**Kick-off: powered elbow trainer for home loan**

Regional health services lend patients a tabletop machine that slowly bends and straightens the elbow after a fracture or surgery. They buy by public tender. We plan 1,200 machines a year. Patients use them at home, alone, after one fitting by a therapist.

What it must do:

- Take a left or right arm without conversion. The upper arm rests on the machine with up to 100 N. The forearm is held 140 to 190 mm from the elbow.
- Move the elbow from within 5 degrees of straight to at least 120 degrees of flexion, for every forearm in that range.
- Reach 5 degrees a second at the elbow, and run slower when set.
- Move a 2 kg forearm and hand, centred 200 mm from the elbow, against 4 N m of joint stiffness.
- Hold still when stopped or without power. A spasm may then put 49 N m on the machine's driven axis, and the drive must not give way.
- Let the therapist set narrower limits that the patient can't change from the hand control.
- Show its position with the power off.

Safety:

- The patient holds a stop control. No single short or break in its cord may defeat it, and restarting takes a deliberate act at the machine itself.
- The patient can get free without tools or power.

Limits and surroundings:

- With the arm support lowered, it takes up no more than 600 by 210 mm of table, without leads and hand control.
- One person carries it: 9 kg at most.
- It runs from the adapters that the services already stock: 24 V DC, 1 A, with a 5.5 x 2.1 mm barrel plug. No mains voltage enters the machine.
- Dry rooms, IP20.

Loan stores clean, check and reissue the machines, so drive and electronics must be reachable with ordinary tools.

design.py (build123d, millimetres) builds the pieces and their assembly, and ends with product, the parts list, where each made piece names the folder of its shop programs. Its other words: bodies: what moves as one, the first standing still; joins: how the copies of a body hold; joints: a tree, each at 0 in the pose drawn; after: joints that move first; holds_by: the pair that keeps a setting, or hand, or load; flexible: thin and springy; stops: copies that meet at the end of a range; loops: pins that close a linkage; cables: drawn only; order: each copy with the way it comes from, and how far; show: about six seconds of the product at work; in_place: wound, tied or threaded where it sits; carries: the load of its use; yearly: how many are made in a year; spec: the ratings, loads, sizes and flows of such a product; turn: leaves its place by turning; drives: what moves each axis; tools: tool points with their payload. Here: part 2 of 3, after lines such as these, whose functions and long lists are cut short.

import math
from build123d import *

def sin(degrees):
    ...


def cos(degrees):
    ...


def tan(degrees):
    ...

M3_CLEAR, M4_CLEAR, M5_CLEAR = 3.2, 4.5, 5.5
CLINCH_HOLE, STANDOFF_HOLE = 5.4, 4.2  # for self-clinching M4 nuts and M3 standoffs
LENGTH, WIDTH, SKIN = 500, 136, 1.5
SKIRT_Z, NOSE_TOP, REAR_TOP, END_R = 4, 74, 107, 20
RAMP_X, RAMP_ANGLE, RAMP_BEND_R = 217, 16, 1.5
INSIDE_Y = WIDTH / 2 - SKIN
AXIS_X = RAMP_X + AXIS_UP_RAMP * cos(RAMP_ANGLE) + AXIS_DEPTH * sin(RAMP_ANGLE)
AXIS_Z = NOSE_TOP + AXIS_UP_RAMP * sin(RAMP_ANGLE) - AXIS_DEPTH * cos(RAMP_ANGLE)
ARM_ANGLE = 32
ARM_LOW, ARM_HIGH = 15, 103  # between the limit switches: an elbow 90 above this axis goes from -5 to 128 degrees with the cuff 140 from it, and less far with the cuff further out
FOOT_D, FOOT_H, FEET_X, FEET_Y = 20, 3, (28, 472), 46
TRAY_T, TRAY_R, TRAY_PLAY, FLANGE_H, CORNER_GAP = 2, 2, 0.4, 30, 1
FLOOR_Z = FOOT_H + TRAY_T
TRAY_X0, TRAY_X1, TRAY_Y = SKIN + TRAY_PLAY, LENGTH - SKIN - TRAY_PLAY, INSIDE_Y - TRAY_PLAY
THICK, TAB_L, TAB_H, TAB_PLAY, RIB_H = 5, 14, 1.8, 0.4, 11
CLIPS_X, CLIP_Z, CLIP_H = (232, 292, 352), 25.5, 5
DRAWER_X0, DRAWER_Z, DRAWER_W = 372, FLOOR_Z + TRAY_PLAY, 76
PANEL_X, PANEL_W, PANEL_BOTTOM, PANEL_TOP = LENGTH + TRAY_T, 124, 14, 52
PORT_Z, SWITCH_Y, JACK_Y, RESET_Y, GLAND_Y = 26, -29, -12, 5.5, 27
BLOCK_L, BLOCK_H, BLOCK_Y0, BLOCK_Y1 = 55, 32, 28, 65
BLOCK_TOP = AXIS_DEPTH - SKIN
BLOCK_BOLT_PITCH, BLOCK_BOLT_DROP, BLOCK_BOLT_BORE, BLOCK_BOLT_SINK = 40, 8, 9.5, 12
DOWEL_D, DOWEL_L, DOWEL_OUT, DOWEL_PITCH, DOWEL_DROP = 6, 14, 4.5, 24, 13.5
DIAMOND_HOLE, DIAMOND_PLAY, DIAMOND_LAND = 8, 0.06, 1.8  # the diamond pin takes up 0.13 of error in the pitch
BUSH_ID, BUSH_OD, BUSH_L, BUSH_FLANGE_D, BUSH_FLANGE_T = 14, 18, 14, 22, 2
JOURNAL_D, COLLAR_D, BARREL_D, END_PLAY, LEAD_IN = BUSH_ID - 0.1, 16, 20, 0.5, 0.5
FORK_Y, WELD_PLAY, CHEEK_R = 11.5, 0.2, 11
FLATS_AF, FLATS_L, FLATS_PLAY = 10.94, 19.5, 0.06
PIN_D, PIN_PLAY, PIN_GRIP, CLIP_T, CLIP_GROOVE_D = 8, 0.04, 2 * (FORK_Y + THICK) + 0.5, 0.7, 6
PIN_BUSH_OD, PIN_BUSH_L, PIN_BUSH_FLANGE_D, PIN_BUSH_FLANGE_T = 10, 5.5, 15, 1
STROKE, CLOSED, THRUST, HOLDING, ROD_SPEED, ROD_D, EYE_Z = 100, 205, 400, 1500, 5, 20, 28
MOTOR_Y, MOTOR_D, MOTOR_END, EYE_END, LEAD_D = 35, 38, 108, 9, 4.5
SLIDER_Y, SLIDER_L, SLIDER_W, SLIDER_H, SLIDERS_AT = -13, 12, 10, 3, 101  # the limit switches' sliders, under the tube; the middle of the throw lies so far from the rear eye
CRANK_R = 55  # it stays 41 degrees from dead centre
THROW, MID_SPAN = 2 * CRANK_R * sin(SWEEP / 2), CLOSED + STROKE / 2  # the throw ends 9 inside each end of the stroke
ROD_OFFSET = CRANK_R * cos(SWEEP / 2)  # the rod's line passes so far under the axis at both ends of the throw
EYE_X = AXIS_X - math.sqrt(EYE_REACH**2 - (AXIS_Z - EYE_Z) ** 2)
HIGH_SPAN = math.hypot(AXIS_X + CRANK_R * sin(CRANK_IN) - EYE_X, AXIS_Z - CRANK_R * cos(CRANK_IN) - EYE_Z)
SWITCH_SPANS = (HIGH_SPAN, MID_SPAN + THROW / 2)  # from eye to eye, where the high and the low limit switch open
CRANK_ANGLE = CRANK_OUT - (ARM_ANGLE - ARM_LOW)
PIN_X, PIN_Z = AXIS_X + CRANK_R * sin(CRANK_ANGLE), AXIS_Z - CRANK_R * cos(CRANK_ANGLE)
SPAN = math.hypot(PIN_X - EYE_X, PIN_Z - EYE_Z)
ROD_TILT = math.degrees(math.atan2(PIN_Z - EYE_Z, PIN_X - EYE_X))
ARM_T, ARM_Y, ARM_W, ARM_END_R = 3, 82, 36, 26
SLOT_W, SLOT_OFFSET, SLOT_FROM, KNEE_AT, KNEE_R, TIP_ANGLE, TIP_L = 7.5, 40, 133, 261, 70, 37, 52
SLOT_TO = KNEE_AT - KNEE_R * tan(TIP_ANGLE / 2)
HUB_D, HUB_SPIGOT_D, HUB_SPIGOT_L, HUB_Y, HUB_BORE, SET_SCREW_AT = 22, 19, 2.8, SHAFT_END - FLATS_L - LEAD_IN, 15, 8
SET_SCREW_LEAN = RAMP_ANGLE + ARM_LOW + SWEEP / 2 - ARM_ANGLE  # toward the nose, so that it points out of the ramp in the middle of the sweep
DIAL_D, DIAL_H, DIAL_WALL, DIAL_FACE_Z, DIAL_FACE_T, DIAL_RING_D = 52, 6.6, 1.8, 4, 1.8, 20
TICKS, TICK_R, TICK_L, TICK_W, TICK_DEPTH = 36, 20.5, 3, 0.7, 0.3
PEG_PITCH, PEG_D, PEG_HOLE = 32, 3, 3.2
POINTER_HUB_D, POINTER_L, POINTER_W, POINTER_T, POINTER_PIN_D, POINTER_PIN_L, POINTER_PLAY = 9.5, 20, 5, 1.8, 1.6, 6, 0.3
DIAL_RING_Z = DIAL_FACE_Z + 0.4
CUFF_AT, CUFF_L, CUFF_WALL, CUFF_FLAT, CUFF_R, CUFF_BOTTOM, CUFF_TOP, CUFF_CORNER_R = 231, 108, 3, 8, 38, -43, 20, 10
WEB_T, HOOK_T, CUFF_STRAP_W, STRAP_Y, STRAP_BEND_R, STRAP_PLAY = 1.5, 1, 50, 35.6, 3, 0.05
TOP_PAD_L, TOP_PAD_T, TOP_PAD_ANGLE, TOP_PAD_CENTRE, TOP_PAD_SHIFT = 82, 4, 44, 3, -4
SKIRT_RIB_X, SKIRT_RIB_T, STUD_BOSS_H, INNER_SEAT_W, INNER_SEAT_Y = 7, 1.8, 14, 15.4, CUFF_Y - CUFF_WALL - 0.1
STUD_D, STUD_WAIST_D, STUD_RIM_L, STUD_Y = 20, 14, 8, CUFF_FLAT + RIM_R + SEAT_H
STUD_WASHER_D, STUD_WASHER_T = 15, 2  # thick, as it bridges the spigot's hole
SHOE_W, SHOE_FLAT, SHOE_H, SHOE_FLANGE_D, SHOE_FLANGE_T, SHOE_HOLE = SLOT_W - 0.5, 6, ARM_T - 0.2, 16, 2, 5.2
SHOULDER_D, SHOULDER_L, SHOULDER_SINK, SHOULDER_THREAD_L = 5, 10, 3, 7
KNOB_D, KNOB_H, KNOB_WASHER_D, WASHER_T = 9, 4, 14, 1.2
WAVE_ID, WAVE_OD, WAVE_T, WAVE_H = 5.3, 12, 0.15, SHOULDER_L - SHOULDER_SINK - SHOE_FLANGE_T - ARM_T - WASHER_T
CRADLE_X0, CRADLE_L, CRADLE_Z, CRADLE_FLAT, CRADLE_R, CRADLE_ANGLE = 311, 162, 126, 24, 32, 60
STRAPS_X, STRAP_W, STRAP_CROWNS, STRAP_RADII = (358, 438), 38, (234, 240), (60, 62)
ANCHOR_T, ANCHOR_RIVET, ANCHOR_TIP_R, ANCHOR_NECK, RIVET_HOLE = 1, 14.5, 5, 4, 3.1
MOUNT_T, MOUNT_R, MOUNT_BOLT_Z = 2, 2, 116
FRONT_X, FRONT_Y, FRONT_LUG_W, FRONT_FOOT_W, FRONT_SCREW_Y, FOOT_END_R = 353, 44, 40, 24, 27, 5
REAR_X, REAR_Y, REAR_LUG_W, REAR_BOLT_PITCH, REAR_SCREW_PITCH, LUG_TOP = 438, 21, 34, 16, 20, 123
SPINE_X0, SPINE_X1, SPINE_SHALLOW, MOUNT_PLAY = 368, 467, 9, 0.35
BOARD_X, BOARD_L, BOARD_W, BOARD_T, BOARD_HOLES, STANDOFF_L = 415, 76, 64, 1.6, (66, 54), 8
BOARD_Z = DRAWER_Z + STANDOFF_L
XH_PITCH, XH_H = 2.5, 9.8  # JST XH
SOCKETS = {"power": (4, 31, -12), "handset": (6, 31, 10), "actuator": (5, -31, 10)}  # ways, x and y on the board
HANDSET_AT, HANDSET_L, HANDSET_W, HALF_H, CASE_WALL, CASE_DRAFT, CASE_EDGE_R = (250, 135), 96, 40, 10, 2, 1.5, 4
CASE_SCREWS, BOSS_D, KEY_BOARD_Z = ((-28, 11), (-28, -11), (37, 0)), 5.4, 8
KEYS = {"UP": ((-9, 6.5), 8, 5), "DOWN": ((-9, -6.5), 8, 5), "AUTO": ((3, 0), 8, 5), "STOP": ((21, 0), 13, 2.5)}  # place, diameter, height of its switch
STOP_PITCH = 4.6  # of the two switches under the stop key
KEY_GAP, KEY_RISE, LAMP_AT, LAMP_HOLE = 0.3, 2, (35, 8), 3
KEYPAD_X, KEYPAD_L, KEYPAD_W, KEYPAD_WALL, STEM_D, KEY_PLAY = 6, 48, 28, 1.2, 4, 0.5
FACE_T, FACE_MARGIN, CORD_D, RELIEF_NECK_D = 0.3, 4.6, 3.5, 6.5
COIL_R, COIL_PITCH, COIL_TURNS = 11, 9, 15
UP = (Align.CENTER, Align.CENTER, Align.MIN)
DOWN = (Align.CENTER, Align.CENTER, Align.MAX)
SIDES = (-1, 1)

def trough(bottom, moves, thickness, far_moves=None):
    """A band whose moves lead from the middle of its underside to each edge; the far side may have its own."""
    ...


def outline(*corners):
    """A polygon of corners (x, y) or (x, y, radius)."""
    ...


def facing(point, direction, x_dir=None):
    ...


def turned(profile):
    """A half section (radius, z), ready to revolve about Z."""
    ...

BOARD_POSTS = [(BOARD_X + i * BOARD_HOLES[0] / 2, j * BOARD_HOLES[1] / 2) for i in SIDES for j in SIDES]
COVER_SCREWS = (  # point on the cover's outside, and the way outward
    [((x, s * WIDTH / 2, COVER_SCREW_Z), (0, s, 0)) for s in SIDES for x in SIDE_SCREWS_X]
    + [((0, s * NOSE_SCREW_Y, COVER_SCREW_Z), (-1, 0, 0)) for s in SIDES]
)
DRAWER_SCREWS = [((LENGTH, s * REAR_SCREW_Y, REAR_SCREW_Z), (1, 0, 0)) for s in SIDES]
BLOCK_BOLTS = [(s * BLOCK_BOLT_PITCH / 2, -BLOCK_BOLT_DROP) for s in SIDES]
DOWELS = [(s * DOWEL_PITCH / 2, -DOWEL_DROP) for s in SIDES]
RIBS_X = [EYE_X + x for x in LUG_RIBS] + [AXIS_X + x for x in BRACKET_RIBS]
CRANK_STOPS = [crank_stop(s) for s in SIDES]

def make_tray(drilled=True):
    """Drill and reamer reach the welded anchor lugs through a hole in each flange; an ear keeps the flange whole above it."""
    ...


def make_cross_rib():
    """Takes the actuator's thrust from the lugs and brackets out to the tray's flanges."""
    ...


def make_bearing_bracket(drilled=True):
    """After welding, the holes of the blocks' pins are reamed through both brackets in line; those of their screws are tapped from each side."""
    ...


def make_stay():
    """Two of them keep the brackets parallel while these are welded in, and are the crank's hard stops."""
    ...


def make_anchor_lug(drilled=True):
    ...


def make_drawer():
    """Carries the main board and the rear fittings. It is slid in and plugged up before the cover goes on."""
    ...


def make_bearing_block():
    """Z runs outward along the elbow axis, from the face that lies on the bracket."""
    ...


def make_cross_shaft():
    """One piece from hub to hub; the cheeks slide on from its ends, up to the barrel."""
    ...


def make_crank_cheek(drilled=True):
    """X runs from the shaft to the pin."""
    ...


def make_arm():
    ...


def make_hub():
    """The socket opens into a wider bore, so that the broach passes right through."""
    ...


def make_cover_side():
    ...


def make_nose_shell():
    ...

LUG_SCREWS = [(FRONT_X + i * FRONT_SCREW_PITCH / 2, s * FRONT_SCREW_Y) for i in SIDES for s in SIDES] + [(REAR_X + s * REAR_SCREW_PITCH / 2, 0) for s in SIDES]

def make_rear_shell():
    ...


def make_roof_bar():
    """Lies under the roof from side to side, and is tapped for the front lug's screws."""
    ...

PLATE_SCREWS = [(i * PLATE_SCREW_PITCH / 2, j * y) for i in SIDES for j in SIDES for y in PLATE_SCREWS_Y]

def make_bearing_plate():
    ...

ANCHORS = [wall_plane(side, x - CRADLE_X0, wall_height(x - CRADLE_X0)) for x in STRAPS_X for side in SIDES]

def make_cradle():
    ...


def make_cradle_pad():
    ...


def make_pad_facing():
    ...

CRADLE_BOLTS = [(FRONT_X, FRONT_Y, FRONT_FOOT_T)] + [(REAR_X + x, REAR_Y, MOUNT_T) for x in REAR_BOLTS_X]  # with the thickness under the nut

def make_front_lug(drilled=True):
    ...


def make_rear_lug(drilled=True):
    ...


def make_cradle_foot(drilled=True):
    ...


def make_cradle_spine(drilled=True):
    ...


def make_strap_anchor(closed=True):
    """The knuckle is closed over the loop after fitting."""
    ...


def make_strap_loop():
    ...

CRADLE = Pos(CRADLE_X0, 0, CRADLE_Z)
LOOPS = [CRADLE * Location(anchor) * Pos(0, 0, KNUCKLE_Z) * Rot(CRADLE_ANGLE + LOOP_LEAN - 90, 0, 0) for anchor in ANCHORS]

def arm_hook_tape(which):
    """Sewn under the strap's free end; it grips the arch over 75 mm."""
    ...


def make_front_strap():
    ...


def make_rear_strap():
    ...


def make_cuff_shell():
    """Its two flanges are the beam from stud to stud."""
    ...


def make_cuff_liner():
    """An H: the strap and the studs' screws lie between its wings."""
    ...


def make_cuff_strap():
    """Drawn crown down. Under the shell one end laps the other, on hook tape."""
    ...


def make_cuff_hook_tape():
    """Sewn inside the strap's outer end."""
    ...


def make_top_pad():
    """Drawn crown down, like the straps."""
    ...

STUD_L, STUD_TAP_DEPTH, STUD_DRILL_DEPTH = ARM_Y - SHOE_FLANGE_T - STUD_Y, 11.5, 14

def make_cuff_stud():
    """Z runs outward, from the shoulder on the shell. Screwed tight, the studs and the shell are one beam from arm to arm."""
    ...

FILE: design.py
def make_slide_shoe():
    """Its tongue runs in the arm's slot, and the cuff swivels in its hole."""
    with BuildPart() as shoe:
        Cylinder(SHOE_FLANGE_D / 2, SHOE_FLANGE_T, align=UP)
        with BuildSketch(Plane.XY.offset(SHOE_FLANGE_T)):
            SlotCenterToCenter(SHOE_FLAT, SHOE_W)
        extrude(amount=SHOE_H)
        chamfer(shoe.edges().group_by(Axis.Z)[-1], 0.3)
        with Locations((0, 0, SHOE_FLANGE_T + SHOE_H)):
            Hole(SHOE_HOLE / 2)
    return shoe.part


# ---------------------------------------------------------------- dial


def make_dial():
    r, lean = DIAL_D / 2, tan(1)
    inner, under, bore = r - DIAL_WALL, DIAL_FACE_Z - DIAL_FACE_T, (POINTER_PIN_D + 0.1) / 2
    with BuildPart() as dial:
        revolve(turned([
            (inner, 0), (r, 0), (r - DIAL_H * lean, DIAL_H), (inner + 0.2, DIAL_H), (inner, DIAL_FACE_Z),
            (DIAL_RING_D / 2, DIAL_FACE_Z), (DIAL_RING_D / 2, DIAL_RING_Z), (bore, DIAL_RING_Z), (bore, under), (inner - under * lean, under),
        ]), Axis.Z)
        fillet([edge for edge in dial.edges().filter_by(GeomType.CIRCLE) if edge.radius > TICK_R and edge.is_interior], 0.6)
        with BuildSketch(Plane.XY.offset(DIAL_FACE_Z)):
            with PolarLocations(TICK_R, TICKS):
                Rectangle(TICK_L, TICK_W)
        extrude(amount=-TICK_DEPTH, mode=Mode.SUBTRACT)
        with Locations([(s * PEG_PITCH / 2, 0, under) for s in SIDES]):  # pegs that clock it on the arm
            Cone(PEG_D / 2 - 0.08, PEG_D / 2 + 0.08, under + ARM_T - 0.5, align=DOWN)
    return dial.part


def make_pointer():
    """Its weight hangs it plumb, along -Y."""
    w = POINTER_W / 2
    with BuildPart() as pointer:
        with BuildSketch():
            Circle(POINTER_HUB_D / 2)
            add(outline((0.7 * w, 0), (-0.7 * w, 0), (-w, -0.7 * POINTER_L, 4), (-0.5, -POINTER_L), (0.5, -POINTER_L), (w, -0.7 * POINTER_L, 4)))
            Circle((POINTER_PIN_D + POINTER_PLAY) / 2, mode=Mode.SUBTRACT)
        extrude(amount=POINTER_T)
    return pointer.part


# ---------------------------------------------------------------- boards and hand controller


def make_main_board():
    with BuildPart() as board:
        with BuildSketch():
            RectangleRounded(BOARD_L, BOARD_W, 2)
            with GridLocations(*BOARD_HOLES, 2, 2):
                Circle(M3_CLEAR / 2, mode=Mode.SUBTRACT)
        extrude(amount=BOARD_T)
    return board.part


KEY_BOARD_X0, KEY_BOARD_X1, KEY_BOARD_W, KEY_BOARD_HOLE = -33, 42, 32, 2.7
KEY_SOCKET_X, PH_MOUTH = KEY_BOARD_X0 + 6.5, 8  # JST PH: its pins, and from them to the back of the plug


def make_key_board():
    half = KEY_BOARD_W / 2
    with BuildPart() as board:
        with BuildSketch():
            add(outline((KEY_BOARD_X0, -half, 2), (KEY_BOARD_X1, -half, 13), (KEY_BOARD_X1, half, 13), (KEY_BOARD_X0, half, 2)))
            with Locations(CASE_SCREWS):
                Circle(KEY_BOARD_HOLE / 2, mode=Mode.SUBTRACT)
        extrude(amount=BOARD_T)
    return board.part


def case_body(inset):
    """Half of the controller as a solid, rim down on z = 0, so far inside its skin."""
    with BuildPart() as body:
        with BuildSketch():
            SlotOverall(HANDSET_L - 2 * inset, HANDSET_W - 2 * inset)
        extrude(amount=HALF_H - inset, taper=CASE_DRAFT)
        fillet(body.edges().group_by(Axis.Z)[-1], CASE_EDGE_R - inset)
    return body.part


def case_half():
    """The shell that both halves start from, with half of the cord's hole."""
    outside, room = case_body(0), case_body(CASE_WALL)
    with BuildPart() as half:
        add(outside)
        add(room, mode=Mode.SUBTRACT)
        with Locations(facing((-HANDSET_L / 2, 0, 0), (1, 0, 0))):
            Cylinder(RELIEF_NECK_D / 2, 4 * CASE_WALL, mode=Mode.SUBTRACT)
    return half.part


CEILING, BOARD_TOP = HALF_H - CASE_WALL, KEY_BOARD_Z + BOARD_T - HALF_H  # from the seam of the case
SCREW_SEAT = HALF_H - KEY_BOARD_Z + 1.6


def make_case_top():
    with BuildPart() as top:
        add(case_half())
        with Locations([(x, y, CEILING) for x, y in CASE_SCREWS]):
            Cone(BOSS_D / 2 - 0.3, BOSS_D / 2 - 0.15, CEILING - BOARD_TOP, align=DOWN)
        with Locations([(x, y, BOARD_TOP) for x, y in CASE_SCREWS]):
            Cone(0.92, 0.85, CEILING - BOARD_TOP, align=UP, mode=Mode.SUBTRACT)
        for at, d, _ in KEYS.values():
            with Locations((*at, HALF_H)):
                Hole(d / 2 + KEY_GAP, CASE_WALL)
        with Locations((*LAMP_AT, HALF_H)):
            Hole(LAMP_HOLE / 2, CASE_WALL)
    return top.part


def make_case_bottom():
    boss_end = HALF_H - KEY_BOARD_Z
    with BuildPart() as bottom:
        add(case_half())
        with Locations([(x, y, boss_end) for x, y in CASE_SCREWS]):
            Cone(3.7, 3.85, CEILING - boss_end + 0.5, align=UP)
        fillet([edge for edge in bottom.edges(Select.LAST) if abs(edge.center().Z - CEILING) < 0.01 and edge.is_closed], 0.6)
        with Locations([(x, y, boss_end) for x, y in CASE_SCREWS]):
            Cylinder(KEY_BOARD_HOLE / 2 - 0.1, HALF_H, align=UP, mode=Mode.SUBTRACT)
        with Locations([(x, y, SCREW_SEAT) for x, y in CASE_SCREWS]):
            Cone(2.35, 2.5, HALF_H - SCREW_SEAT, align=UP, mode=Mode.SUBTRACT)
    return bottom.part


KEYPAD_H = CEILING - BOARD_TOP


def make_keypad():
    """Stands on the board; each key has a stem over its switch, and the stop key a bar over its two."""
    with BuildPart() as keypad:
        for inset, mode in ((0, Mode.ADD), (KEYPAD_WALL, Mode.SUBTRACT)):
            with BuildSketch():
                RectangleRounded(KEYPAD_L - 2 * inset, KEYPAD_W - 2 * inset, 4 - inset)
            extrude(amount=KEYPAD_H - inset, taper=1, mode=mode)
        for name, ((x, y), d, switch_h) in KEYS.items():
            with Locations((x - KEYPAD_X, y, KEYPAD_H)):
                Cone(d / 2, d / 2 - 0.15, CASE_WALL + KEY_RISE, align=UP)
            with BuildSketch(Plane(origin=(x - KEYPAD_X, y, KEYPAD_H))):
                if name == "STOP":
                    SlotCenterToCenter(STOP_PITCH, STEM_D, rotation=90)
                else:
                    Circle(STEM_D / 2)
            extrude(amount=switch_h + KEY_PLAY - KEYPAD_H)
        fillet(keypad.edges().group_by(Axis.Z)[-1], 1)
    return keypad.part


def make_key_face():
    with BuildPart() as face:
        with BuildSketch():
            SlotOverall(HANDSET_L - 2 * FACE_MARGIN, HANDSET_W - 2 * FACE_MARGIN)
            for at, d, _ in KEYS.values():
                with Locations(at):
                    Circle(d / 2 + KEY_GAP, mode=Mode.SUBTRACT)
            with Locations(LAMP_AT):
                Circle(LAMP_HOLE / 2, mode=Mode.SUBTRACT)
        extrude(amount=FACE_T)
    return face.part


# ---------------------------------------------------------------- bought parts


def make_actuator_case():
    """X runs from the rear eye toward the rod; the motor lies beside the tube."""
    gears_from, gears_to, tube_end, half, tube_half = 13, 38, 178, 20, 12.5
    with BuildPart() as case:
        with BuildSketch(Plane.YZ.offset(gears_from)):  # gear case
            add(outline((-half, -11), (-11, -half), (MOTOR_Y, -half), (MOTOR_Y, half), (-11, half), (-half, 11)))
            with Locations((MOTOR_Y, 0)):
                Circle(half)
        extrude(amount=gears_to - gears_from)
        chamfer(case.edges().group_by(Axis.X)[0], 2)
        with BuildSketch(Plane.YZ.offset(gears_to)):  # motor
            with Locations((MOTOR_Y, 0)):
                Circle(MOTOR_D / 2)
        extrude(amount=MOTOR_END - gears_to)
        fillet(case.edges().group_by(Axis.X)[-1], 3)
        with BuildSketch(Plane.YZ.offset(MOTOR_END)):  # lead's grommet
            with Locations((MOTOR_Y, 0)):
                Circle(5)
        extrude(amount=5)
        with BuildSketch(Plane.YZ.offset(gears_to)):  # tube over the lead screw, nut and limit switches
            add(outline((-half, -tube_half, 2), (14, -tube_half, 9), (14, tube_half, 9), (-half, tube_half, 5)))
        extrude(amount=tube_end - gears_to)
        with Locations((SLIDERS_AT + HIGH_SPAN - MID_SPAN - SLIDER_L / 2, SLIDER_Y, -tube_half)):  # the high switch's slider goes no further than this stop
            Box(3, SLIDER_W - 2, SLIDER_H - 1, align=(Align.MAX, Align.CENTER, Align.MAX))
        with Locations([(SLIDERS_AT + span - MID_SPAN, SLIDER_Y, -tube_half) for span in SWITCH_SPANS]):  # each switch slides along the tube, and a screw locks it
            Box(SLIDER_L, SLIDER_W, SLIDER_H, align=DOWN)
            with Locations(Pos(0, 0, -SLIDER_H) * Rot(180, 0, 0)):
                add(screw(3, SLIDER_H, 5.7, 1.65, 2))
        with BuildSketch(Plane.YZ.offset(tube_end)):  # wiper
            Circle(12)
        extrude(amount=4)
        with BuildSketch(Plane.YZ.offset(gears_from)):  # rear eye
            Circle(ROD_D / 2)
        extrude(amount=-gears_from - EYE_END)
        with BuildSketch(Plane.YZ.offset(gears_to + 4)):
            Circle(ROD_D / 2 + 0.05)
        extrude(amount=CLOSED, mode=Mode.SUBTRACT)
        with Locations([facing((gears_from, y, z), (-1, 0, 0)) for y, z in ((17, 13), (17, -13), (MOTOR_Y + 12, 0))]):  # heads of the gear cover's screws
            Cylinder(2.7, 2, align=UP)
        Cylinder((PIN_D + PIN_PLAY) / 2, 2 * ROD_D, rotation=(90, 0, 0), mode=Mode.SUBTRACT)
    return case.part


def make_actuator_rod():
    with BuildPart() as rod:
        with BuildSketch(Plane.YZ.offset(EYE_END)):
            Circle(ROD_D / 2)
        extrude(amount=-EYE_END - (CLOSED - 43))
        chamfer(rod.edges().group_by(Axis.X)[-1], 2)
        Cylinder((PIN_D + PIN_PLAY) / 2, 2 * ROD_D, rotation=(90, 0, 0), mode=Mode.SUBTRACT)
    return rod.part


def revolved(*profile):
    with BuildPart() as part:
        revolve(turned(profile), Axis.Z)
    return part.part


def washer(bore, outside, thickness):
    return revolved((bore / 2, 0), (outside / 2, 0), (outside / 2, thickness), (bore / 2, thickness))


def screw(d, length, head_d, head_h, key=0, shape="button"):
    """Button, cap or pan head; with a hexagon socket, or else a cross recess."""
    r, tip = head_d / 2, 0.12 * d
    rim, crown = {"button": (0.15, 0.42), "cap": (0.9, 0.9), "pan": (0.45, 0.6)}[shape]
    with BuildPart() as part:
        with BuildSketch(Plane.XZ):
            with BuildLine():
                Polyline((crown * r, head_h), (0, head_h), (0, -length), (d / 2 - tip, -length), (d / 2, tip - length), (d / 2, 0), (r, 0), (r, rim * head_h))
                SagittaArc((r, rim * head_h), (crown * r, head_h), -0.08 * r * (1 - crown) / 0.58)
            make_face()
        revolve(axis=Axis.Z)
        with BuildSketch(Plane.XY.offset(head_h)):
            if key:
                RegularPolygon(key / 2, 6, major_radius=False)
            else:
                Rectangle(r, 0.2 * d)
                Rectangle(0.2 * d, r)
        extrude(amount=-0.6 * head_h, mode=Mode.SUBTRACT)
    return part.part


def make_set_screw():
    with BuildPart() as part:
        revolve(turned([(0, 0), (0, -5), (1.75, -5), (2.5, -4.25), (2.5, -0.5), (2, 0)]), Axis.Z)
        with BuildSketch():
            RegularPolygon(1.25, 6, major_radius=False)
        extrude(amount=-2, mode=Mode.SUBTRACT)
    return part.part


def nut(d, across_flats, height):
    with BuildPart() as part:
        with BuildSketch():
            RegularPolygon(across_flats / 2, 6, major_radius=False)
            Circle(d / 2, mode=Mode.SUBTRACT)
        extrude(amount=height)
    return part.part


def flanged_bush(bore, outside, length, flange_d, flange_t):
    """Z runs from under the flange into the seat."""
    r, outer, end = bore / 2, (outside + 0.04) / 2, length - flange_t  # tight in an H7 seat
    return revolved((r, -flange_t), (flange_d / 2, -flange_t), (flange_d / 2, 0), (outer, 0), (outer, end - LEAD_IN), (outer - LEAD_IN, end), (r, end))


def make_dowel():
    r, c = DOWEL_D / 2, 0.6
    return revolved((0, 0), (r - c, 0), (r, c), (r, DOWEL_L - c), (r - c, DOWEL_L), (0, DOWEL_L))


def make_diamond_pin():
    """Its head seats on the block. It is relieved along X, toward the round dowel, and only clocks the block."""
    r, head, c = DOWEL_D / 2, (DIAMOND_HOLE - DIAMOND_PLAY) / 2, 0.6
    land = (DIAMOND_LAND / 2, math.sqrt(head**2 - (DIAMOND_LAND / 2) ** 2))
    with BuildPart() as pin:
        revolve(turned([(0, 0), (head - c, 0), (head, c), (head, DOWEL_OUT), (r, DOWEL_OUT), (r, DOWEL_L - c), (r - c, DOWEL_L), (0, DOWEL_L)]), Axis.Z)
        with BuildSketch():
            with PolarLocations(0, 2):
                add(outline((r + 0.2, 0), (land[0], -land[1]), (DIAMOND_HOLE, -head), (DIAMOND_HOLE, head), land))
        extrude(amount=DOWEL_OUT, mode=Mode.SUBTRACT)
    return pin.part


def make_hub_plug():
    r = (HUB_BORE + 0.5) / 2
    return revolved((0, 1.2), (r + 2, 1), (r + 3, 0), (r, 0), (r, -6), (r - 1, -7), (r - 2, -7), (r - 2, 0), (0, 0))


def make_clevis_pin():
    r, groove, end = PIN_D / 2, CLIP_GROOVE_D / 2, -PIN_GRIP - CLIP_T - 0.05
    return revolved((0, 2), (6, 2), (6, 0), (r, 0), (r, -PIN_GRIP), (groove, -PIN_GRIP), (groove, end), (r, end), (r, end - 2), (r - LEAD_IN, end - 2.5), (0, end - 2.5))


def make_e_clip():
    with BuildPart() as clip:
        with BuildSketch():
            Circle(6)
            Circle(CLIP_GROOVE_D / 2, mode=Mode.SUBTRACT)
            Polygon((0, -2.4), (7, -2.8), (7, 2.8), (0, 2.4), align=None, mode=Mode.SUBTRACT)
        extrude(amount=CLIP_T)
    return clip.part


def make_wave_washer():
    """One bow, at the height at which it works."""
    rise = WAVE_H - WAVE_T
    radius = (WAVE_OD / 2) ** 2 / (2 * rise) + rise / 2
    with BuildPart() as spring:
        with BuildSketch(Plane.YZ):
            add(trough(0, [(radius, math.degrees(WAVE_OD / radius))], WAVE_T))
        extrude(amount=WAVE_OD, both=True)
        add(washer(WAVE_ID, WAVE_OD, 2 * WAVE_H), mode=Mode.INTERSECT)
    return spring.part


def make_pointer_pin():
    r = POINTER_PIN_D / 2
    return revolved((0, 0.8), (r, 0.7), (2 * r, 0.2), (2 * r, 0), (r, 0), (r, 0.5 - POINTER_PIN_L), (r / 2, -POINTER_PIN_L), (0, -POINTER_PIN_L))


def make_cuff_screw():
    """A shoulder screw with a knurled socket head."""
    head, shoulder, tip = KNOB_D / 2, (SHOULDER_D - 0.03) / 2, -SHOULDER_L - SHOULDER_THREAD_L
    with BuildPart() as knob:
        revolve(turned([
            (0, KNOB_H), (head - 0.6, KNOB_H), (head, KNOB_H - 0.6), (head, 0), (shoulder, 0), (shoulder, -SHOULDER_L), (2, -SHOULDER_L), (2, tip + 0.5), (1.5, tip), (0, tip),
        ]), Axis.Z)
        with Locations((0, 0, 0.6)), PolarLocations(head + 0.2, 16):
            Cylinder(0.45, KNOB_H, align=UP, mode=Mode.SUBTRACT)
        with BuildSketch(Plane.XY.offset(KNOB_H)):
            RegularPolygon(2.5 / 2, 6, major_radius=False)
        extrude(amount=-2.4, mode=Mode.SUBTRACT)
    return knob.part


def make_rivet():
    grip = SKIN + ANCHOR_T
    with BuildPart() as rivet:
        with BuildSketch(Plane.XZ):
            with BuildLine():
                Polyline((2.6, 0), (1.5, 0), (1.5, -grip), (2.6, -grip))
                RadiusArc((2.6, -grip), (0, -grip - 1.8), 2.8)
                Line((0, -grip - 1.8), (0, 1.8))
                RadiusArc((0, 1.8), (2.6, 0), 2.8)
            make_face()
        revolve(axis=Axis.Z)
    return rivet.part


def rubber_foot(d, height):
    return revolved((0, 0), (d / 2, 0), (0.42 * d, -height), (0, -height))


def make_rocker_switch():
    with BuildPart() as switch:
        Box(21, 15, 2, align=UP)
        Box(19, 12.7, 11, align=DOWN)
        with BuildSketch(Plane.XZ):  # rocker and the barbs behind the panel
            Polygon((-8, 2), (8, 2), (8, 5), (0, 3.2), (-8, 3), align=None)
            for s in SIDES:
                add(outline((s * 9.5, -TRAY_T - 0.05), (s * 10.1, -TRAY_T - 0.05), (s * 9.5, -8)))
        extrude(amount=5, both=True)
        with Locations([(s * 3.5, 0, -11) for s in SIDES]):
            Box(0.8, 4.8, 6, align=DOWN)
    return switch.part


def make_power_jack():
    return revolved((0, -1), (1, -1), (1, -7), (2.85, -7), (2.85, 2), (5, 2), (5, 0), (4, 0), (4, -8), (3.25, -8), (3.25, -13), (0, -13))


def make_reset_button():
    with BuildPart() as button:
        revolve(turned([(0, 4), (2.6, 4), (3, 3.6), (3, 1.5), (5, 1.5), (5.75, 0.5), (5.75, 0), (4, 0), (4, -9), (3.4, -9), (3.4, -14), (0, -14)]), Axis.Z)
        with Locations([(0, s * 1.5, -14) for s in SIDES]):
            Box(2, 0.4, 4, align=DOWN)
    return button.part


def make_gland():
    bore = CORD_D / 2
    with BuildPart() as gland:
        revolve(turned([(bore, -8), (6, -8), (6, 5.5), (8.3, 5.5), (8.3, 16), (6, 22), (bore, 22)]), Axis.Z)
        add(nut(12, 15, 3.5))
    return gland.part


def make_cord_relief():
    bore, neck = CORD_D / 2, RELIEF_NECK_D / 2
    return revolved((bore, -4.7), (4.5, -4.7), (4.5, -2.7), (neck, -2.7), (neck, 0), (4.5, 0), (4.5, 2), (2.7, 18), (bore, 18))


def make_cable_clip():
    with BuildPart() as clip:
        Box(14, 14, 1.5, align=UP)
        with BuildSketch(Plane.YZ):
            with Locations((0, CLIP_H)):
                Circle(LEAD_D / 2 + 1.7)
                Circle(LEAD_D / 2 + 0.3, mode=Mode.SUBTRACT)
                Rectangle(3, 5, align=UP[1:], mode=Mode.SUBTRACT)
        extrude(amount=4, both=True)
    return clip.part


def connector(ways):
    """A JST XH header with its keyed plug in it; the row of contacts lies along Y."""
    row = (ways - 1) * XH_PITCH
    with BuildPart() as part:
        Box(5.75, row + 4.9, 7, align=UP)
        Box(4.1, row + 3.2, XH_H, align=UP)
        with Locations([(-2.4, s * row / 2, 7) for s in SIDES]):
            Box(0.8, 0.8, 1.5, align=UP)
    return part.part


def make_key_connector():
    """A JST PH side-entry header of six ways with its keyed plug in it."""
    with BuildPart() as part:
        with Locations((1.35, 0, 0)):
            Box(7.6, 13.9, 4.8, align=(Align.MAX, Align.CENTER, Align.MIN))
        with Locations((0, 0, 0.3)):
            Box(PH_MOUTH, 13.5, 4.2, align=(Align.MAX, Align.CENTER, Align.MIN))
    return part.part


# ---------------------------------------------------------------- places

AXIS = Vector(AXIS_X, 0, AXIS_Z)
ALONG_ARM, ACROSS_ARM = Vector(-cos(ARM_ANGLE), 0, sin(ARM_ANGLE)), Vector(sin(ARM_ANGLE), 0, cos(ARM_ANGLE))
ALONG_RAMP, OFF_RAMP = Vector(cos(RAMP_ANGLE), 0, sin(RAMP_ANGLE)), Vector(-sin(RAMP_ANGLE), 0, cos(RAMP_ANGLE))
ALONG_CRANK = Vector(sin(CRANK_ANGLE), 0, -cos(CRANK_ANGLE))
ALONG_FLATS, OFF_FLATS = Vector(cos(SET_SCREW_LEAN), 0, sin(SET_SCREW_LEAN)), Vector(-sin(SET_SCREW_LEAN), 0, cos(SET_SCREW_LEAN))
ALONG_ROD = Vector(cos(ROD_TILT), 0, sin(ROD_TILT))
EYE, CRANK_PIN = Vector(EYE_X, 0, EYE_Z), Vector(PIN_X, 0, PIN_Z)
SWIVEL_AT = AXIS + ALONG_ARM * CUFF_AT + ACROSS_ARM * SLOT_OFFSET
X, Y, Z = Vector(1, 0, 0), Vector(0, 1, 0), Vector(0, 0, 1)

PLATE = facing(AXIS + OFF_RAMP * BLOCK_TOP, OFF_RAMP, ALONG_RAMP)
ACTUATOR = Pos(EYE) * Rot(0, -ROD_TILT, 0)
CUFF = facing(SWIVEL_AT, ACROSS_ARM, ALONG_ARM)
DIAL = facing(AXIS - Y * (ARM_Y + ARM_T), -Y, ALONG_ARM)
BOARD = Pos(BOARD_X, 0, BOARD_Z)
HANDSET = Pos(*HANDSET_AT, HALF_H) * Rot(0, 0, 180)  # the middle of its seam


def outboard(point, side, y, along=X):
    """On one side of the machine, Z pointing outward and Y on the same side of along."""
    return facing(Vector(point) + Y * side * y, Y * side, along * -side)


def upright(point, y, along=X):
    """A plate that lies along the machine, with its far face at y."""
    return facing(Vector(point) + Y * y, -Y, along)


def on_bracket(side, along, across):
    return outboard(AXIS + ALONG_RAMP * along + OFF_RAMP * across, side, BLOCK_Y0 - DOWEL_OUT, ALONG_RAMP)


def on_panel(y, inside=False):
    return facing((PANEL_X - TRAY_T * inside, y, PORT_Z), -X if inside else X, Z)


def on_stud(side, z):
    return outboard(SWIVEL_AT, side, STUD_Y, -ALONG_ARM) * Pos(0, 0, z)


FLIP = Rot(180, 0, 0)
STRAPS = [Pos(x, 0, crown) * FLIP for x, crown in zip(STRAPS_X, STRAP_CROWNS)]

if __name__ == "__main__":
    bracket, stay, lug, block = make_bearing_bracket(), make_stay(), make_anchor_lug(), make_bearing_block()
    dowel, diamond_pin = make_dowel(), make_diamond_pin()
    bush = flanged_bush(BUSH_ID, BUSH_OD, BUSH_L, BUSH_FLANGE_D, BUSH_FLANGE_T)
    pin_bush = flanged_bush(PIN_D + PIN_PLAY, PIN_BUSH_OD, PIN_BUSH_L, PIN_BUSH_FLANGE_D, PIN_BUSH_FLANGE_T)
    cheek, arm, hub, stud, shoe = make_crank_cheek(), make_arm(), make_hub(), make_cuff_stud(), make_slide_shoe()
    side, anchor, loop, rivet = make_cover_side(), make_strap_anchor(), make_strap_loop(), make_rivet()
    rib, pin, e_clip, knob, cable_clip = make_cross_rib(), make_clevis_pin(), make_e_clip(), make_cuff_screw(), make_cable_clip()
    m4x6, m4x8, m4x10 = (screw(4, length, 7.6, 2.2, 2.5) for length in (6, 8, 10))
    m5x10 = screw(5, 10, 9.5, 2.75, 3)
    m5x30, set_screw, m5_nut = screw(5, 30, 8.5, 5, 4, "cap"), make_set_screw(), nut(5, 8, 4.7)
    m3x6, case_screw = screw(3, 6, 5.6, 2.4, shape="pan"), screw(2.2, 9.5, 4, 1.6, shape="pan")
    foot, standoff = rubber_foot(FOOT_D, FOOT_H), washer(3, STANDOFF_HOLE, STANDOFF_L)
    clinch = revolved((2, -0.9), (CLINCH_HOLE / 2, -0.9), (CLINCH_HOLE / 2, 0), (3.95, 0), (3.95, 2), (2, 2))
    knob_washer, wave_washer, stud_washer = washer(5.3, KNOB_WASHER_D, WASHER_T), make_wave_washer(), washer(5.3, STUD_WASHER_D, STUD_WASHER_T)
    assembly = Compound(children=[
        Location() * make_tray(),  # Tray-1
        *[facing(*place) * FLIP * Pos(0, 0, SKIN + TRAY_PLAY + TRAY_T) * clinch for place in COVER_SCREWS + DRAWER_SCREWS],  # Tray nut
        *[facing((x - THICK / 2, 0, FLOOR_Z), X, Y) * rib for x in RIBS_X],  # Cross rib
        *[upright(AXIS, y) * bracket for y in (THICK - BLOCK_Y0, BLOCK_Y0)],  # Bearing bracket
        *[outboard(AXIS + X * x + Z * z, 1, 0) * stay for x, z in CRANK_STOPS],  # Stay
        *[upright(EYE, y) * lug for y in (-FORK_Y, FORK_Y + THICK)],  # Anchor lug
        *[Pos(x, s * FEET_Y, FOOT_H) * foot for x in FEET_X for s in SIDES],  # Foot
        *[facing((x, TRAY_Y - TRAY_T, CLIP_Z), -Y, X) * cable_clip for x in CLIPS_X],  # Cable clip
        *[outboard(AXIS, s, BLOCK_Y0, ALONG_RAMP) * block for s in SIDES],  # Bearing block
        *[outboard(AXIS, s, BLOCK_Y0) * bush for s in SIDES],  # Bush
        *[outboard(AXIS, s, BLOCK_Y1 - BLOCK_BOLT_SINK, ALONG_RAMP) * Pos(bolt) * m5x30 for s in SIDES for bolt in BLOCK_BOLTS],  # Block screw
        *[on_bracket(s, *DOWELS[0]) * dowel for s in SIDES],  # Dowel
        *[on_bracket(s, *DOWELS[1]) * diamond_pin for s in SIDES],  # Diamond pin
        outboard(AXIS, 1, 0, ALONG_FLATS) * make_cross_shaft(),  # Cross shaft-1
        *[upright(AXIS, y, ALONG_CRANK) * cheek for y in (-FORK_Y, FORK_Y + THICK)],  # Crank cheek
        *[outboard(at, s, FORK_Y) * pin_bush for at in (EYE, CRANK_PIN) for s in SIDES],  # Pin bush
        ACTUATOR * make_actuator_case(),  # Actuator case-1

        ACTUATOR * Pos(SPAN, 0, 0) * make_actuator_rod(),  # Actuator rod-1
        *[outboard(at, -1, PIN_GRIP / 2) * pin for at in (EYE, CRANK_PIN)],  # Clevis pin
        *[facing(at + Y * (PIN_GRIP / 2 + 0.02), Y, way) * e_clip for at, way in ((EYE, -Z), (CRANK_PIN, -ALONG_CRANK))],  # E-clip
        Location() * make_drawer(),  # Drawer-1
        *[facing(*place) * Pos(0, 0, TRAY_T) * m4x8 for place in DRAWER_SCREWS],  # Drawer screw
        *[Pos(x, y, DRAWER_Z) * standoff for x, y in BOARD_POSTS],  # Standoff
        BOARD * make_main_board(),  # Main board-1
        *[Pos(x, y, BOARD_Z + BOARD_T) * m3x6 for x, y in BOARD_POSTS],  # Board screw
        BOARD * Pos(*SOCKETS["power"][1:], BOARD_T) * connector(SOCKETS["power"][0]),  # Power connector-1
        BOARD * Pos(*SOCKETS["handset"][1:], BOARD_T) * connector(SOCKETS["handset"][0]),  # Handset connector-1
        BOARD * Pos(*SOCKETS["actuator"][1:], BOARD_T) * connector(SOCKETS["actuator"][0]),  # Actuator connector-1
        on_panel(SWITCH_Y) * make_rocker_switch(),  # Rocker switch-1
        on_panel(JACK_Y) * make_power_jack(),  # Power jack-1
        on_panel(JACK_Y, inside=True) * nut(8, 13, 4),  # Jack nut-1
        on_panel(RESET_Y) * make_reset_button(),  # Reset button-1
        on_panel(RESET_Y, inside=True) * nut(8, 13, 4),  # Reset nut-1
        on_panel(GLAND_Y) * make_gland(),  # Cord gland-1
        on_panel(GLAND_Y, inside=True) * nut(12, 18, 6),  # Gland nut-1
        *[upright((0, 0, 0), y) * side for y in (-INSIDE_Y, WIDTH / 2)],  # Cover side
        Location() * make_nose_shell(),  # Nose shell-1
        Location() * make_rear_shell(),  # Rear shell-1
        Pos(FRONT_X, 0, REAR_TOP - SKIN) * make_roof_bar(),  # Roof bar-1
        *[facing(*place) * m4x6 for place in COVER_SCREWS],  # Cover screw
        PLATE * make_bearing_plate(),  # Bearing plate-1
        *[PLATE * Pos(x, y, SKIN) * m4x10 for x, y in PLATE_SCREWS],  # Plate screw
        *[Pos(x, y, REAR_TOP - SKIN) * FLIP * clinch for x, y in LUG_SCREWS[4:]],  # Clinch nut
        Pos(FRONT_X, 0, REAR_TOP) * make_front_lug(),  # Front lug-1
        Pos(REAR_X, 0, REAR_TOP) * make_rear_lug(),  # Rear lug-1
        *[Pos(x, y, REAR_TOP + MOUNT_T) * m4x8 for x, y in LUG_SCREWS],  # Lug screw
        CRADLE * make_cradle(),  # Cradle-1
        Pos(FRONT_X, 0, CRADLE_Z) * FLIP * make_cradle_foot(),  # Cradle foot-1
        Pos(REAR_X, 0, CRADLE_Z) * FLIP * make_cradle_spine(),  # Cradle spine-1
        *[outboard((x, 0, MOUNT_BOLT_Z), s, y - t) * FLIP * m5_nut for s in SIDES for x, y, t in CRADLE_BOLTS],  # Cradle nut
        *[outboard((x, 0, MOUNT_BOLT_Z), s, y + MOUNT_PLAY + MOUNT_T) * m5x10 for s in SIDES for x, y, _ in CRADLE_BOLTS],  # Cradle screw
        CRADLE * make_cradle_pad(),  # Cradle pad-1
        CRADLE * make_pad_facing(),  # Pad facing-1
        *[CRADLE * Location(place) * anchor for place in ANCHORS],  # Strap anchor
        *[CRADLE * Location(place) * Pos(0, -ANCHOR_RIVET, ANCHOR_T) * rivet for place in ANCHORS],  # Rivet
        *[place * loop for place in LOOPS],  # Strap loop
        STRAPS[0] * make_front_strap(),  # Front strap-1
        STRAPS[0] * arm_hook_tape(0),  # Front hook tape-1
        STRAPS[1] * make_rear_strap(),  # Rear strap-1
        STRAPS[1] * arm_hook_tape(1),  # Rear hook tape-1
        *[facing(AXIS + Y * y, Y, ALONG_ARM) * arm for y in (-ARM_Y - ARM_T, ARM_Y)],  # Arm
        *[outboard(AXIS, s, HUB_Y, ALONG_FLATS) * hub for s in SIDES],  # Hub
        *[facing(AXIS + Y * s * (HUB_Y + SET_SCREW_AT) + OFF_FLATS * (FLATS_AF / 2 + 5), OFF_FLATS, Y) * set_screw for s in SIDES],  # Set screw
        outboard(AXIS, 1, ARM_Y + ARM_T) * make_hub_plug(),  # Hub plug-1
        DIAL * make_dial(),  # Dial-1
        DIAL * Pos(0, 0, DIAL_RING_Z + POINTER_T + POINTER_PLAY) * make_pointer_pin(),  # Pointer pin-1
        outboard(AXIS, -1, ARM_Y + ARM_T + DIAL_RING_Z + POINTER_PLAY / 2) * make_pointer(),  # Pointer-1
        CUFF * make_cuff_shell(),  # Cuff shell-1
        CUFF * make_cuff_liner(),  # Cuff liner-1
        CUFF * Pos(0, 0, TOP_PAD_CENTRE + STRAP_Y) * FLIP * make_cuff_strap(),  # Cuff strap-1
        CUFF * make_cuff_hook_tape(),  # Cuff hook tape-1
        CUFF * Pos(TOP_PAD_SHIFT, 0, TOP_PAD_CENTRE + STRAP_Y) * FLIP * make_top_pad(),  # Top pad-1
        *[on_stud(s, 0) * stud for s in SIDES],  # Cuff stud
        *[on_stud(s, INNER_SEAT_Y - STUD_Y) * FLIP * stud_washer for s in SIDES],  # Stud washer
        *[on_stud(s, INNER_SEAT_Y - STUD_Y - STUD_WASHER_T) * FLIP * m5x10 for s in SIDES],  # Stud screw
        *[on_stud(s, STUD_L) * shoe for s in SIDES],  # Slide shoe
        *[on_stud(s, STUD_L + SHOE_FLANGE_T + ARM_T) * knob_washer for s in SIDES],  # Knob washer
        *[on_stud(s, STUD_L + SHOULDER_L - SHOULDER_SINK) * FLIP * wave_washer for s in SIDES],  # Wave washer
        *[on_stud(s, STUD_L + SHOULDER_L - SHOULDER_SINK) * knob for s in SIDES],  # Cuff screw
        HANDSET * FLIP * make_case_bottom(),  # Case bottom-1
        HANDSET * make_case_top(),  # Case top-1
        HANDSET * Pos(0, 0, KEY_BOARD_Z - HALF_H) * make_key_board(),  # Key board-1
        HANDSET * Pos(KEY_SOCKET_X, 0, BOARD_TOP) * make_key_connector(),  # Key connector-1
        HANDSET * Pos(KEYPAD_X, 0, BOARD_TOP) * make_keypad(),  # Keypad-1
        HANDSET * Pos(0, 0, HALF_H) * make_key_face(),  # Key face-1
        HANDSET * facing((-HANDSET_L / 2, 0, 0), -X) * make_cord_relief(),  # Cord relief-1
        *[HANDSET * Pos(x, y, -SCREW_SEAT) * FLIP * case_screw for x, y in CASE_SCREWS],  # Case screw
    ])


# ---------------------------------------------------------------- product

WHITE, GREY_WEB, BLUE, BLACK = "#f1f1f1 paint", "#a3a39f plastic", "#1f6fc4 plastic", "#1c1c1e plastic"
ACTUATOR_UNIT = f"linear actuator 24 V 0.6 A, {THRUST} N, holds {HOLDING} N, {ROD_SPEED} mm/s, stroke {STROKE}, eyes {PIN_D} H9, self-locking lead screw, limit switches on outside sliders, the inner slider stopped {HIGH_SPAN - CLOSED:.0f} mm from closed, potentiometer, IP54"
ACTUATOR_PARTS = ["Actuator case-1", "Actuator rod-1"]


def made(name, material, finish, **more):
    return {name: {"folder": name.lower().replace(" ", "_"), "material": material, "finish": finish, **more}}


def copies(name, count):
    return [f"{name}-{k + 1}" for k in range(count)]


def put(names, way, travel):
    return {"put": [names] if isinstance(names, str) else names, "from": list(way), "travel": travel}


def both(name, travel, inward=False):
    """Steps that bring a pair of copies in along the elbow axis, each from its own side."""
    return [put(f"{name}-{k + 1}", Y * (-s if inward else s), travel) for k, s in enumerate(SIDES)]


def by_way(name, places):
    """The copies of a piece on each face of the base, with the way out of that face."""
    ways = dict.fromkeys(way for _, way in places)
    return [(Vector(way), [f"{name}-{k + 1}" for k, (_, out) in enumerate(places) if out == way]) for way in ways]


def exercise(elbow, slide, turn, swivel, seconds):
    return {"move": {"elbow": elbow, "pointer": -elbow, "cuff slide.slide": slide, "cuff slide.turn": turn, "cuff swivel": swivel}, "seconds": seconds}


def socket_top(name):
    return [BOARD_X + SOCKETS[name][1], SOCKETS[name][2], BOARD_Z + BOARD_T + XH_H]


def power_pin(number):
    return Vector(socket_top("power")) + Y * XH_PITCH * (number - (SOCKETS["power"][0] + 1) / 2)


def on(body, point, way):
    return [body, list(point), list(Vector(way).normalized())]


def coil(x, y):
    """The coiled part of the controller's cord, lying on the table and winding toward the nose."""
    z = COIL_R + CORD_D / 2
    return [on("base", (x - COIL_PITCH * k / 4, y - COIL_R * cos(90 * k), z + COIL_R * sin(90 * k)), (-COIL_PITCH / 2 / math.pi, COIL_R * sin(90 * k), COIL_R * cos(90 * k))) for k in range(1, 4 * COIL_TURNS + 2)]


ELBOW_RANGE = [ARM_LOW - ARM_ANGLE, ARM_HIGH - ARM_ANGLE]
SLIDE_IN = SLOT_FROM + SHOE_FLAT / 2 - (SLOT_W - SHOE_W) / 2 - CUFF_AT  # the shoe meets the round end of the slot
SLIDE_OUT = SLOT_TO - CUFF_AT  # the bend begins
SLIDE_END = SLIDE_OUT + math.sqrt(KNEE_R * (SLOT_W - SHOE_W)) - SHOE_FLAT / 2  # the shoe meets the bend's wall, which turns it
SWITCH_TABS_X, JACK_TABS_X, RESET_TABS_X, LEAD_Y = PANEL_X - 17, PANEL_X - 13, PANEL_X - 18, TRAY_Y - TRAY_T - CLIP_H
CORD_ENTRY_X, COIL_X = HANDSET_AT[0] + HANDSET_L / 2, 490

product = {
    "name": "Elbow rehabilitation trainer",
    "yearly": 1200,
    "pieces": {
        **made("Tray", "mild steel S235", WHITE),
        **made("Cross rib", "structural steel S355", WHITE),
        **made("Drawer", "steel DC01", WHITE),
        **made("Bearing bracket", "structural steel S355", WHITE),
        **made("Stay", "structural steel S355", WHITE),
        **made("Anchor lug", "structural steel S355", WHITE),
        **made("Bearing block", "aluminium 6061-T6", "aluminium"),
        **made("Cross shaft", "structural steel S355", "zinc steel"),
        **made("Crank cheek", "structural steel S355", "zinc steel"),
        **made("Cover side", "steel DC01", WHITE),
        **made("Nose shell", "steel DC01", WHITE),
        **made("Rear shell", "steel DC01", WHITE),
        **made("Roof bar", "structural steel S355", WHITE),
        **made("Bearing plate", "steel DC01", WHITE),
        **made("Front lug", "structural steel S355", WHITE),
        **made("Rear lug", "steel DC01", WHITE),
        **made("Cradle", "steel DC01", WHITE),
        **made("Cradle foot", "structural steel S355", WHITE),
        **made("Cradle spine", "steel DC01", WHITE),
        **made("Cradle pad", "foam", BLUE),
        **made("Pad facing", "fabric", "#97979a plastic"),
        **made("Strap anchor", "stainless steel 304", "stainless steel", set=True),
        **made("Strap loop", "stainless steel 304", "stainless steel"),
        **made("Front strap", "fabric", GREY_WEB),
        **made("Rear strap", "fabric", GREY_WEB),
        **made("Arm", "structural steel S355", WHITE),
        **made("Hub", "structural steel S355", WHITE),
        **made("Dial", "ABS", "#f6f6f6 plastic"),
        **made("Pointer", "ABS", "#b3202c plastic"),
        **made("Cuff shell", "PA6-GF30", "#f3f2ee plastic"),
        **made("Cuff liner", "foam", BLUE),
        **made("Cuff strap", "fabric", GREY_WEB),
        **made("Top pad", "foam", "#cfcfcc plastic"),
        **made("Cuff stud", "free-cutting steel 11SMnPb30", "blackened steel"),
        **made("Slide shoe", "acetal (POM)", BLACK),
        **made("Main board", "FR4", "green plastic"),
        **made("Key board", "FR4", "green plastic"),
        **made("Case top", "ABS", BLACK),
        **made("Case bottom", "ABS", BLACK),
        **made("Keypad", "silicone", "#33383a plastic"),
        **made("Key face", "PET", "#9fcfc0 plastic"),
        "Actuator case": {"bought": ACTUATOR_UNIT, "material": "aluminium", "finish": "aluminium", "grams": 730},
        "Actuator rod": {"bought": ACTUATOR_UNIT, "material": "aluminium", "finish": "chrome", "grams": 120},
        "Bush": {"bought": "oiled sintered bronze flanged bush 14 x 18 x 14", "material": "sintered bronze", "finish": "bronze", "grams": 11},
        "Pin bush": {"bought": "PTFE-lined wrapped flanged bush 8 x 10 x 5.5", "material": "bronze", "finish": "bronze", "grams": 2},
        "Dowel": {"bought": "ISO2338 6x14"},
        "Diamond pin": {"bought": "diamond locating pin, shank 6 m6 x 9.5, shouldered head 7.94 x 4.5 with lands of 1.8, hardened", "material": "steel", "finish": "steel", "grams": 3.2},
        "Clevis pin": {"bought": "grooved clevis pin 8 h7 x 37, hardened and ground", "material": "steel", "finish": "zinc steel", "grams": 16},
        "E-clip": {"bought": "DIN6799 6"},
        "Hub plug": {"bought": "push-in rubber plug for a 15 mm hole", "material": "rubber", "finish": "white plastic", "grams": 0.7},
        "Front hook tape": {"bought": "sew-on hook tape 38 mm, 75 long", "material": "fabric", "finish": GREY_WEB, "grams": 1},
        "Rear hook tape": {"bought": "sew-on hook tape 38 mm, 77 long", "material": "fabric", "finish": GREY_WEB, "grams": 1},
        "Cuff hook tape": {"bought": "sew-on hook tape 50 mm, 50 long", "material": "fabric", "finish": BLACK, "grams": 1},
        "Foot": {"bought": "FOOT 20x3"},
        "Standoff": {"bought": "STANDOFF M3x8"},
        "Clinch nut": {"bought": "CLINCH M4"},
        "Tray nut": {"bought": "CLINCH M4"},
        "Cradle nut": {"bought": "ISO4032 M5", "finish": WHITE},  # bare, welded on and coated with the cradle
        "Cable clip": {"bought": "self-adhesive cable clip 5 mm", "material": "PA6", "finish": BLACK, "grams": 1},
        # Block and set screws go in with threadlocker. Stud and cuff screws carry a dry nylon patch, so that no liquid meets the cuff's plastics.
        "Block screw": {"bought": "ISO4762 M5x30", "finish": "zinc steel"},
        "Set screw": {"bought": "ISO4026 M5x5"},
        "Stud screw": {"bought": "ISO7380 M5x10", "finish": "zinc steel"},  # 1.5 N m over the patch's drag: 1,500 N on the boss, 14 MPa under the washer
        "Board screw": {"bought": "ISO7045 M3x6"},
        "Cover screw": {"bought": "ISO7380 M4x6", "finish": "zinc steel"},
        "Lug screw": {"bought": "ISO7380 M4x8", "finish": "zinc steel"},
        "Drawer screw": {"bought": "ISO7380 M4x8", "finish": "zinc steel"},
        "Plate screw": {"bought": "ISO7380 M4x10", "finish": "zinc steel"},
        "Cradle screw": {"bought": "ISO7380 M5x10", "finish": "zinc steel"},
        "Case screw": {"bought": "TAPPING 2.2x9.5"},
        "Rivet": {"bought": "RIVET 3x2.5"},
        "Wave washer": {"bought": "curved spring washer 5.3 x 12 x 0.15, free height 1.4, 11 N/mm", "material": "spring steel", "finish": "blackened steel", "grams": 0.11, "flexible": True},
        "Pointer pin": {"bought": "brass escutcheon pin 1.6 x 6, nickel-plated", "material": "brass", "finish": "chrome", "grams": 0.13},
        "Stud washer": {"bought": "thick washer DIN 7349, 5.3 x 15 x 2", "material": "steel", "finish": "zinc steel", "grams": 2.4},
        "Knob washer": {"bought": "nylon washer 5.3 x 14 x 1.2", "material": "PA6", "finish": "white plastic", "grams": 0.18},
        "Cuff screw": {"bought": "socket shoulder screw 5 x 10, M4 with dry nylon patch, knurled head", "material": "steel", "finish": "blackened steel", "grams": 3.9,
                       "threads": [{"male": True, "d": 4, "pitch": 0.7, "from": [0, 0, -SHOULDER_L], "to": [0, 0, -SHOULDER_L - SHOULDER_THREAD_L]}]},
        "Power connector": {"bought": "JST XH header and plug, 4 ways, 3 A", "material": "PA6", "finish": "white plastic", "grams": 1.3},
        "Actuator connector": {"bought": "JST XH header and plug, 5 ways, 3 A", "material": "PA6", "finish": "white plastic", "grams": 1.5},
        "Handset connector": {"bought": "JST XH header and plug, 6 ways, 3 A", "material": "PA6", "finish": "white plastic", "grams": 2},
        "Key connector": {"bought": "JST PH side-entry header and plug, 6 ways, 2 A", "material": "PA6", "finish": "white plastic", "grams": 0.7},
        "Rocker switch": {"bought": "SWITCH rocker"},
        "Power jack": {"bought": "JACK 5.5x2.1"},
        "Jack nut": {"bought": "ISO4035 M8x1"},
        "Reset button": {"bought": "panel push button 8 mm, momentary, normally open, gold contacts, 24 V 0.5 A", "material": "brass", "finish": "chrome", "grams": 4,
                         "threads": [{"male": True, "d": 8, "pitch": 0.75, "from": [0, 0, 0], "to": [0, 0, -9]}]},
        "Reset nut": {"bought": "ISO4035 M8x0.75"},
        "Cord gland": {"bought": "GLAND M12"},
        "Gland nut": {"bought": "ISO4035 M12x1.5"},
        "Cord relief": {"bought": "strain relief, moulded onto the coiled cord", "material": "rubber", "finish": "black rubber", "grams": 1},
    },
    "bodies": {
        "base": ["Tray-1"],
        "arms": ["Cross shaft-1", *copies("Crank cheek", 2), "Pin bush-3", "Pin bush-4", *copies("Arm", 2), *copies("Hub", 2), *copies("Set screw", 2), "Hub plug-1", "Dial-1", "Pointer pin-1"],
        "actuator": ["Actuator case-1", "Clevis pin-1", "E-clip-1"],
        "rod": ["Actuator rod-1", "Clevis pin-2", "E-clip-2"],
        "shoes": [*copies("Slide shoe", 2), *copies("Knob washer", 2)],
        "cuff": [
            "Cuff shell-1", "Cuff liner-1", "Cuff strap-1", "Cuff hook tape-1", "Top pad-1",
            *[name for piece in ("Cuff stud", "Stud washer", "Stud screw", "Wave washer", "Cuff screw") for name in copies(piece, 2)],
        ],
        "pointer": ["Pointer-1"],
    },
    "joins": [
        *[[name, "Tray-1", "weld"] for name in copies("Cross rib", 4) + copies("Bearing bracket", 2) + copies("Anchor lug", 2)],  # MIG fillets
        *[[name, rib, "weld"] for piece, ribs in (("Anchor lug", copies("Cross rib", 4)[:2]), ("Bearing bracket", copies("Cross rib", 4)[2:])) for name in copies(piece, 2) for rib in ribs],
        *[[stay, name, "weld"] for stay in copies("Stay", 2) for name in copies("Bearing bracket", 2)],  # plug welds, from outside
        *[[name, "Cross shaft-1", "weld"] for name in copies("Crank cheek", 2)],  # TIG all round, in a jig that clocks the flats
        *[[f"Hub-{k}", f"Arm-{k}", "weld"] for k in (1, 2)],  # in a jig that clocks the flats; ground flush outside
        *[[shell, name, "weld"] for shell in ("Nose shell-1", "Rear shell-1") for name in copies("Cover side", 2)],  # TIG corner seams, ground flush
        *[["Roof bar-1", name, "weld"] for name in ("Rear shell-1", *copies("Cover side", 2))],  # fillets, from inside
        *[[name, "Cradle-1", "weld"] for name in ("Cradle foot-1", "Cradle spine-1")],  # spot welds; the foot's outer ones reach 22 from the middle
        *[[name, "Cradle spine-1" if k % 3 else "Cradle foot-1", "weld"] for k, name in enumerate(copies("Cradle nut", 6))],  # tacks
        *[[f"Bush-{k}", f"Bearing block-{k}", "press"] for k in (1, 2)],
        *[[f"{piece}-{k}", f"Bearing block-{k}", "press"] for piece in ("Dowel", "Diamond pin") for k in (1, 2)],
        *[[name, seat, "press"] for name, seat in zip(copies("Pin bush", 4), copies("Anchor lug", 2) + copies("Crank cheek", 2))],
        ["Hub plug-1", "Hub-2", "press"],
        # Clinched: the sheet flows into a groove of the shank, which is drawn plain
        *[[name, sheet, "press"] for piece, count, sheet in (("Standoff", 4, "Drawer-1"), ("Clinch nut", 2, "Rear shell-1"), ("Tray nut", 10, "Tray-1")) for name in copies(piece, count)],
        *[[name, "Tray-1", "glue"] for name in copies("Foot", 4) + copies("Cable clip", 3)],  # self-adhesive
        # Only the header is soldered; the plug, drawn as one with it, pulls out
        *[[f"{name} connector-1", "Main board-1", "solder"] for name in ("Power", "Handset", "Actuator")], ["Key connector-1", "Key board-1", "solder"],
        ["Rocker switch-1", "Drawer-1", "snap"],
        ["Cradle pad-1", "Cradle-1", "glue"], ["Pad facing-1", "Cradle pad-1", "glue"], ["Cuff liner-1", "Cuff shell-1", "glue"],
        *[[f"Strap loop-{k}", f"Strap anchor-{k}", "linked"] for k in (1, 2, 3, 4)],
        # The straps are wound round the loops' bars and round the shell; a box stitch closes one end of each arm strap, and hook tape the free ends
        *[[strap, f"Strap loop-{k}", "tie"] for strap, loops in (("Front strap-1", (1, 2)), ("Rear strap-1", (3, 4))) for k in loops], ["Cuff strap-1", "Cuff shell-1", "tie"],
        *[[f"{name} hook tape-1", f"{name} strap-1", "sew"] for name in ("Front", "Rear", "Cuff")],
        ["Top pad-1", "Cuff strap-1", "sew"],
        ["Dial-1", "Arm-1", "glue"], ["Pointer pin-1", "Dial-1", "glue"], ["Key face-1", "Case top-1", "glue"],
    ],
    "joints": [
        # At their outer ends the limit switches let an elbow go from -5 to 128 degrees with the cuff 140 from it, as on a short forearm, and from about 1 to 123 with the cuff at 190.
        # For a patient's narrower limits they are slid inward through the slot in the tray, with the cover on; the controller keeps its own inside them.
        {"name": "elbow", "type": "hinge", "on": "base", "moves": "arms", "at": list(AXIS), "axis": list(Y), "range": ELBOW_RANGE, "holds_by": ACTUATOR_PARTS},
        {"name": "actuator swing", "type": "hinge", "on": "base", "moves": "actuator", "at": list(EYE), "axis": list(Y)},
        {"name": "stroke", "type": "slide", "on": "actuator", "moves": "rod", "at": list(CRANK_PIN), "axis": list(ALONG_ROD),
         "range": [span - SPAN for span in SWITCH_SPANS], "holds_by": ACTUATOR_PARTS},
        # The cuff can't be clamped: the screws seat on their shoulders, and the forearm leads it along the slots. The spring washers' drag of 5 N keeps it in place when it is empty.
        {"name": "cuff slide", "type": "turn-slide", "on": "arms", "moves": "shoes", "at": list(SWIVEL_AT + ACROSS_ARM * KNEE_R), "axis": list(ALONG_ARM), "about": list(Y),
         "range": {"slide": [SLIDE_IN, SLIDE_END], "turn": [0, TIP_ANGLE]}, "after": {"cuff slide.slide": SLIDE_OUT}, "holds_by": ["Knob washer-1", "Arm-1"]},
        {"name": "cuff swivel", "type": "hinge", "on": "shoes", "moves": "cuff", "at": list(SWIVEL_AT), "axis": list(Y), "holds_by": ["Wave washer-1", "Knob washer-1"]},
        {"name": "pointer", "type": "hinge", "on": "arms", "moves": "pointer", "at": list(AXIS - Y * (ARM_Y + ARM_T + DIAL_RING_Z + POINTER_T / 2)), "axis": list(Y), "holds_by": "load"},
    ],
    "loops": [{"between": ["rod", "arms"], "at": list(CRANK_PIN), "axis": list(Y)}],
    "stops": [{"joint": "cuff slide.slide", "at": SLIDE_IN, "between": ["Slide shoe-1", "Arm-1"]}],
    # The actuator's thrust on the crank: rated at the low end, where the lever is shortest; peak and speed in the middle.
    # At full voltage the low end is passed at 7.9 degrees a second; the controller evens that out.
    # There is no brake as a part: the lead screw locks itself
    "drives": [{"joint": "elbow", "by": ACTUATOR_PARTS, "rated": int(THRUST * ROD_OFFSET / 100) / 10, "peak": THRUST * CRANK_R / 1000, "speed": round(math.degrees(ROD_SPEED / CRANK_R)), "brake": True}],
    "tools": [{"on": "Cuff shell-1", "at": list(SWIVEL_AT), "payload_kg": 2}],
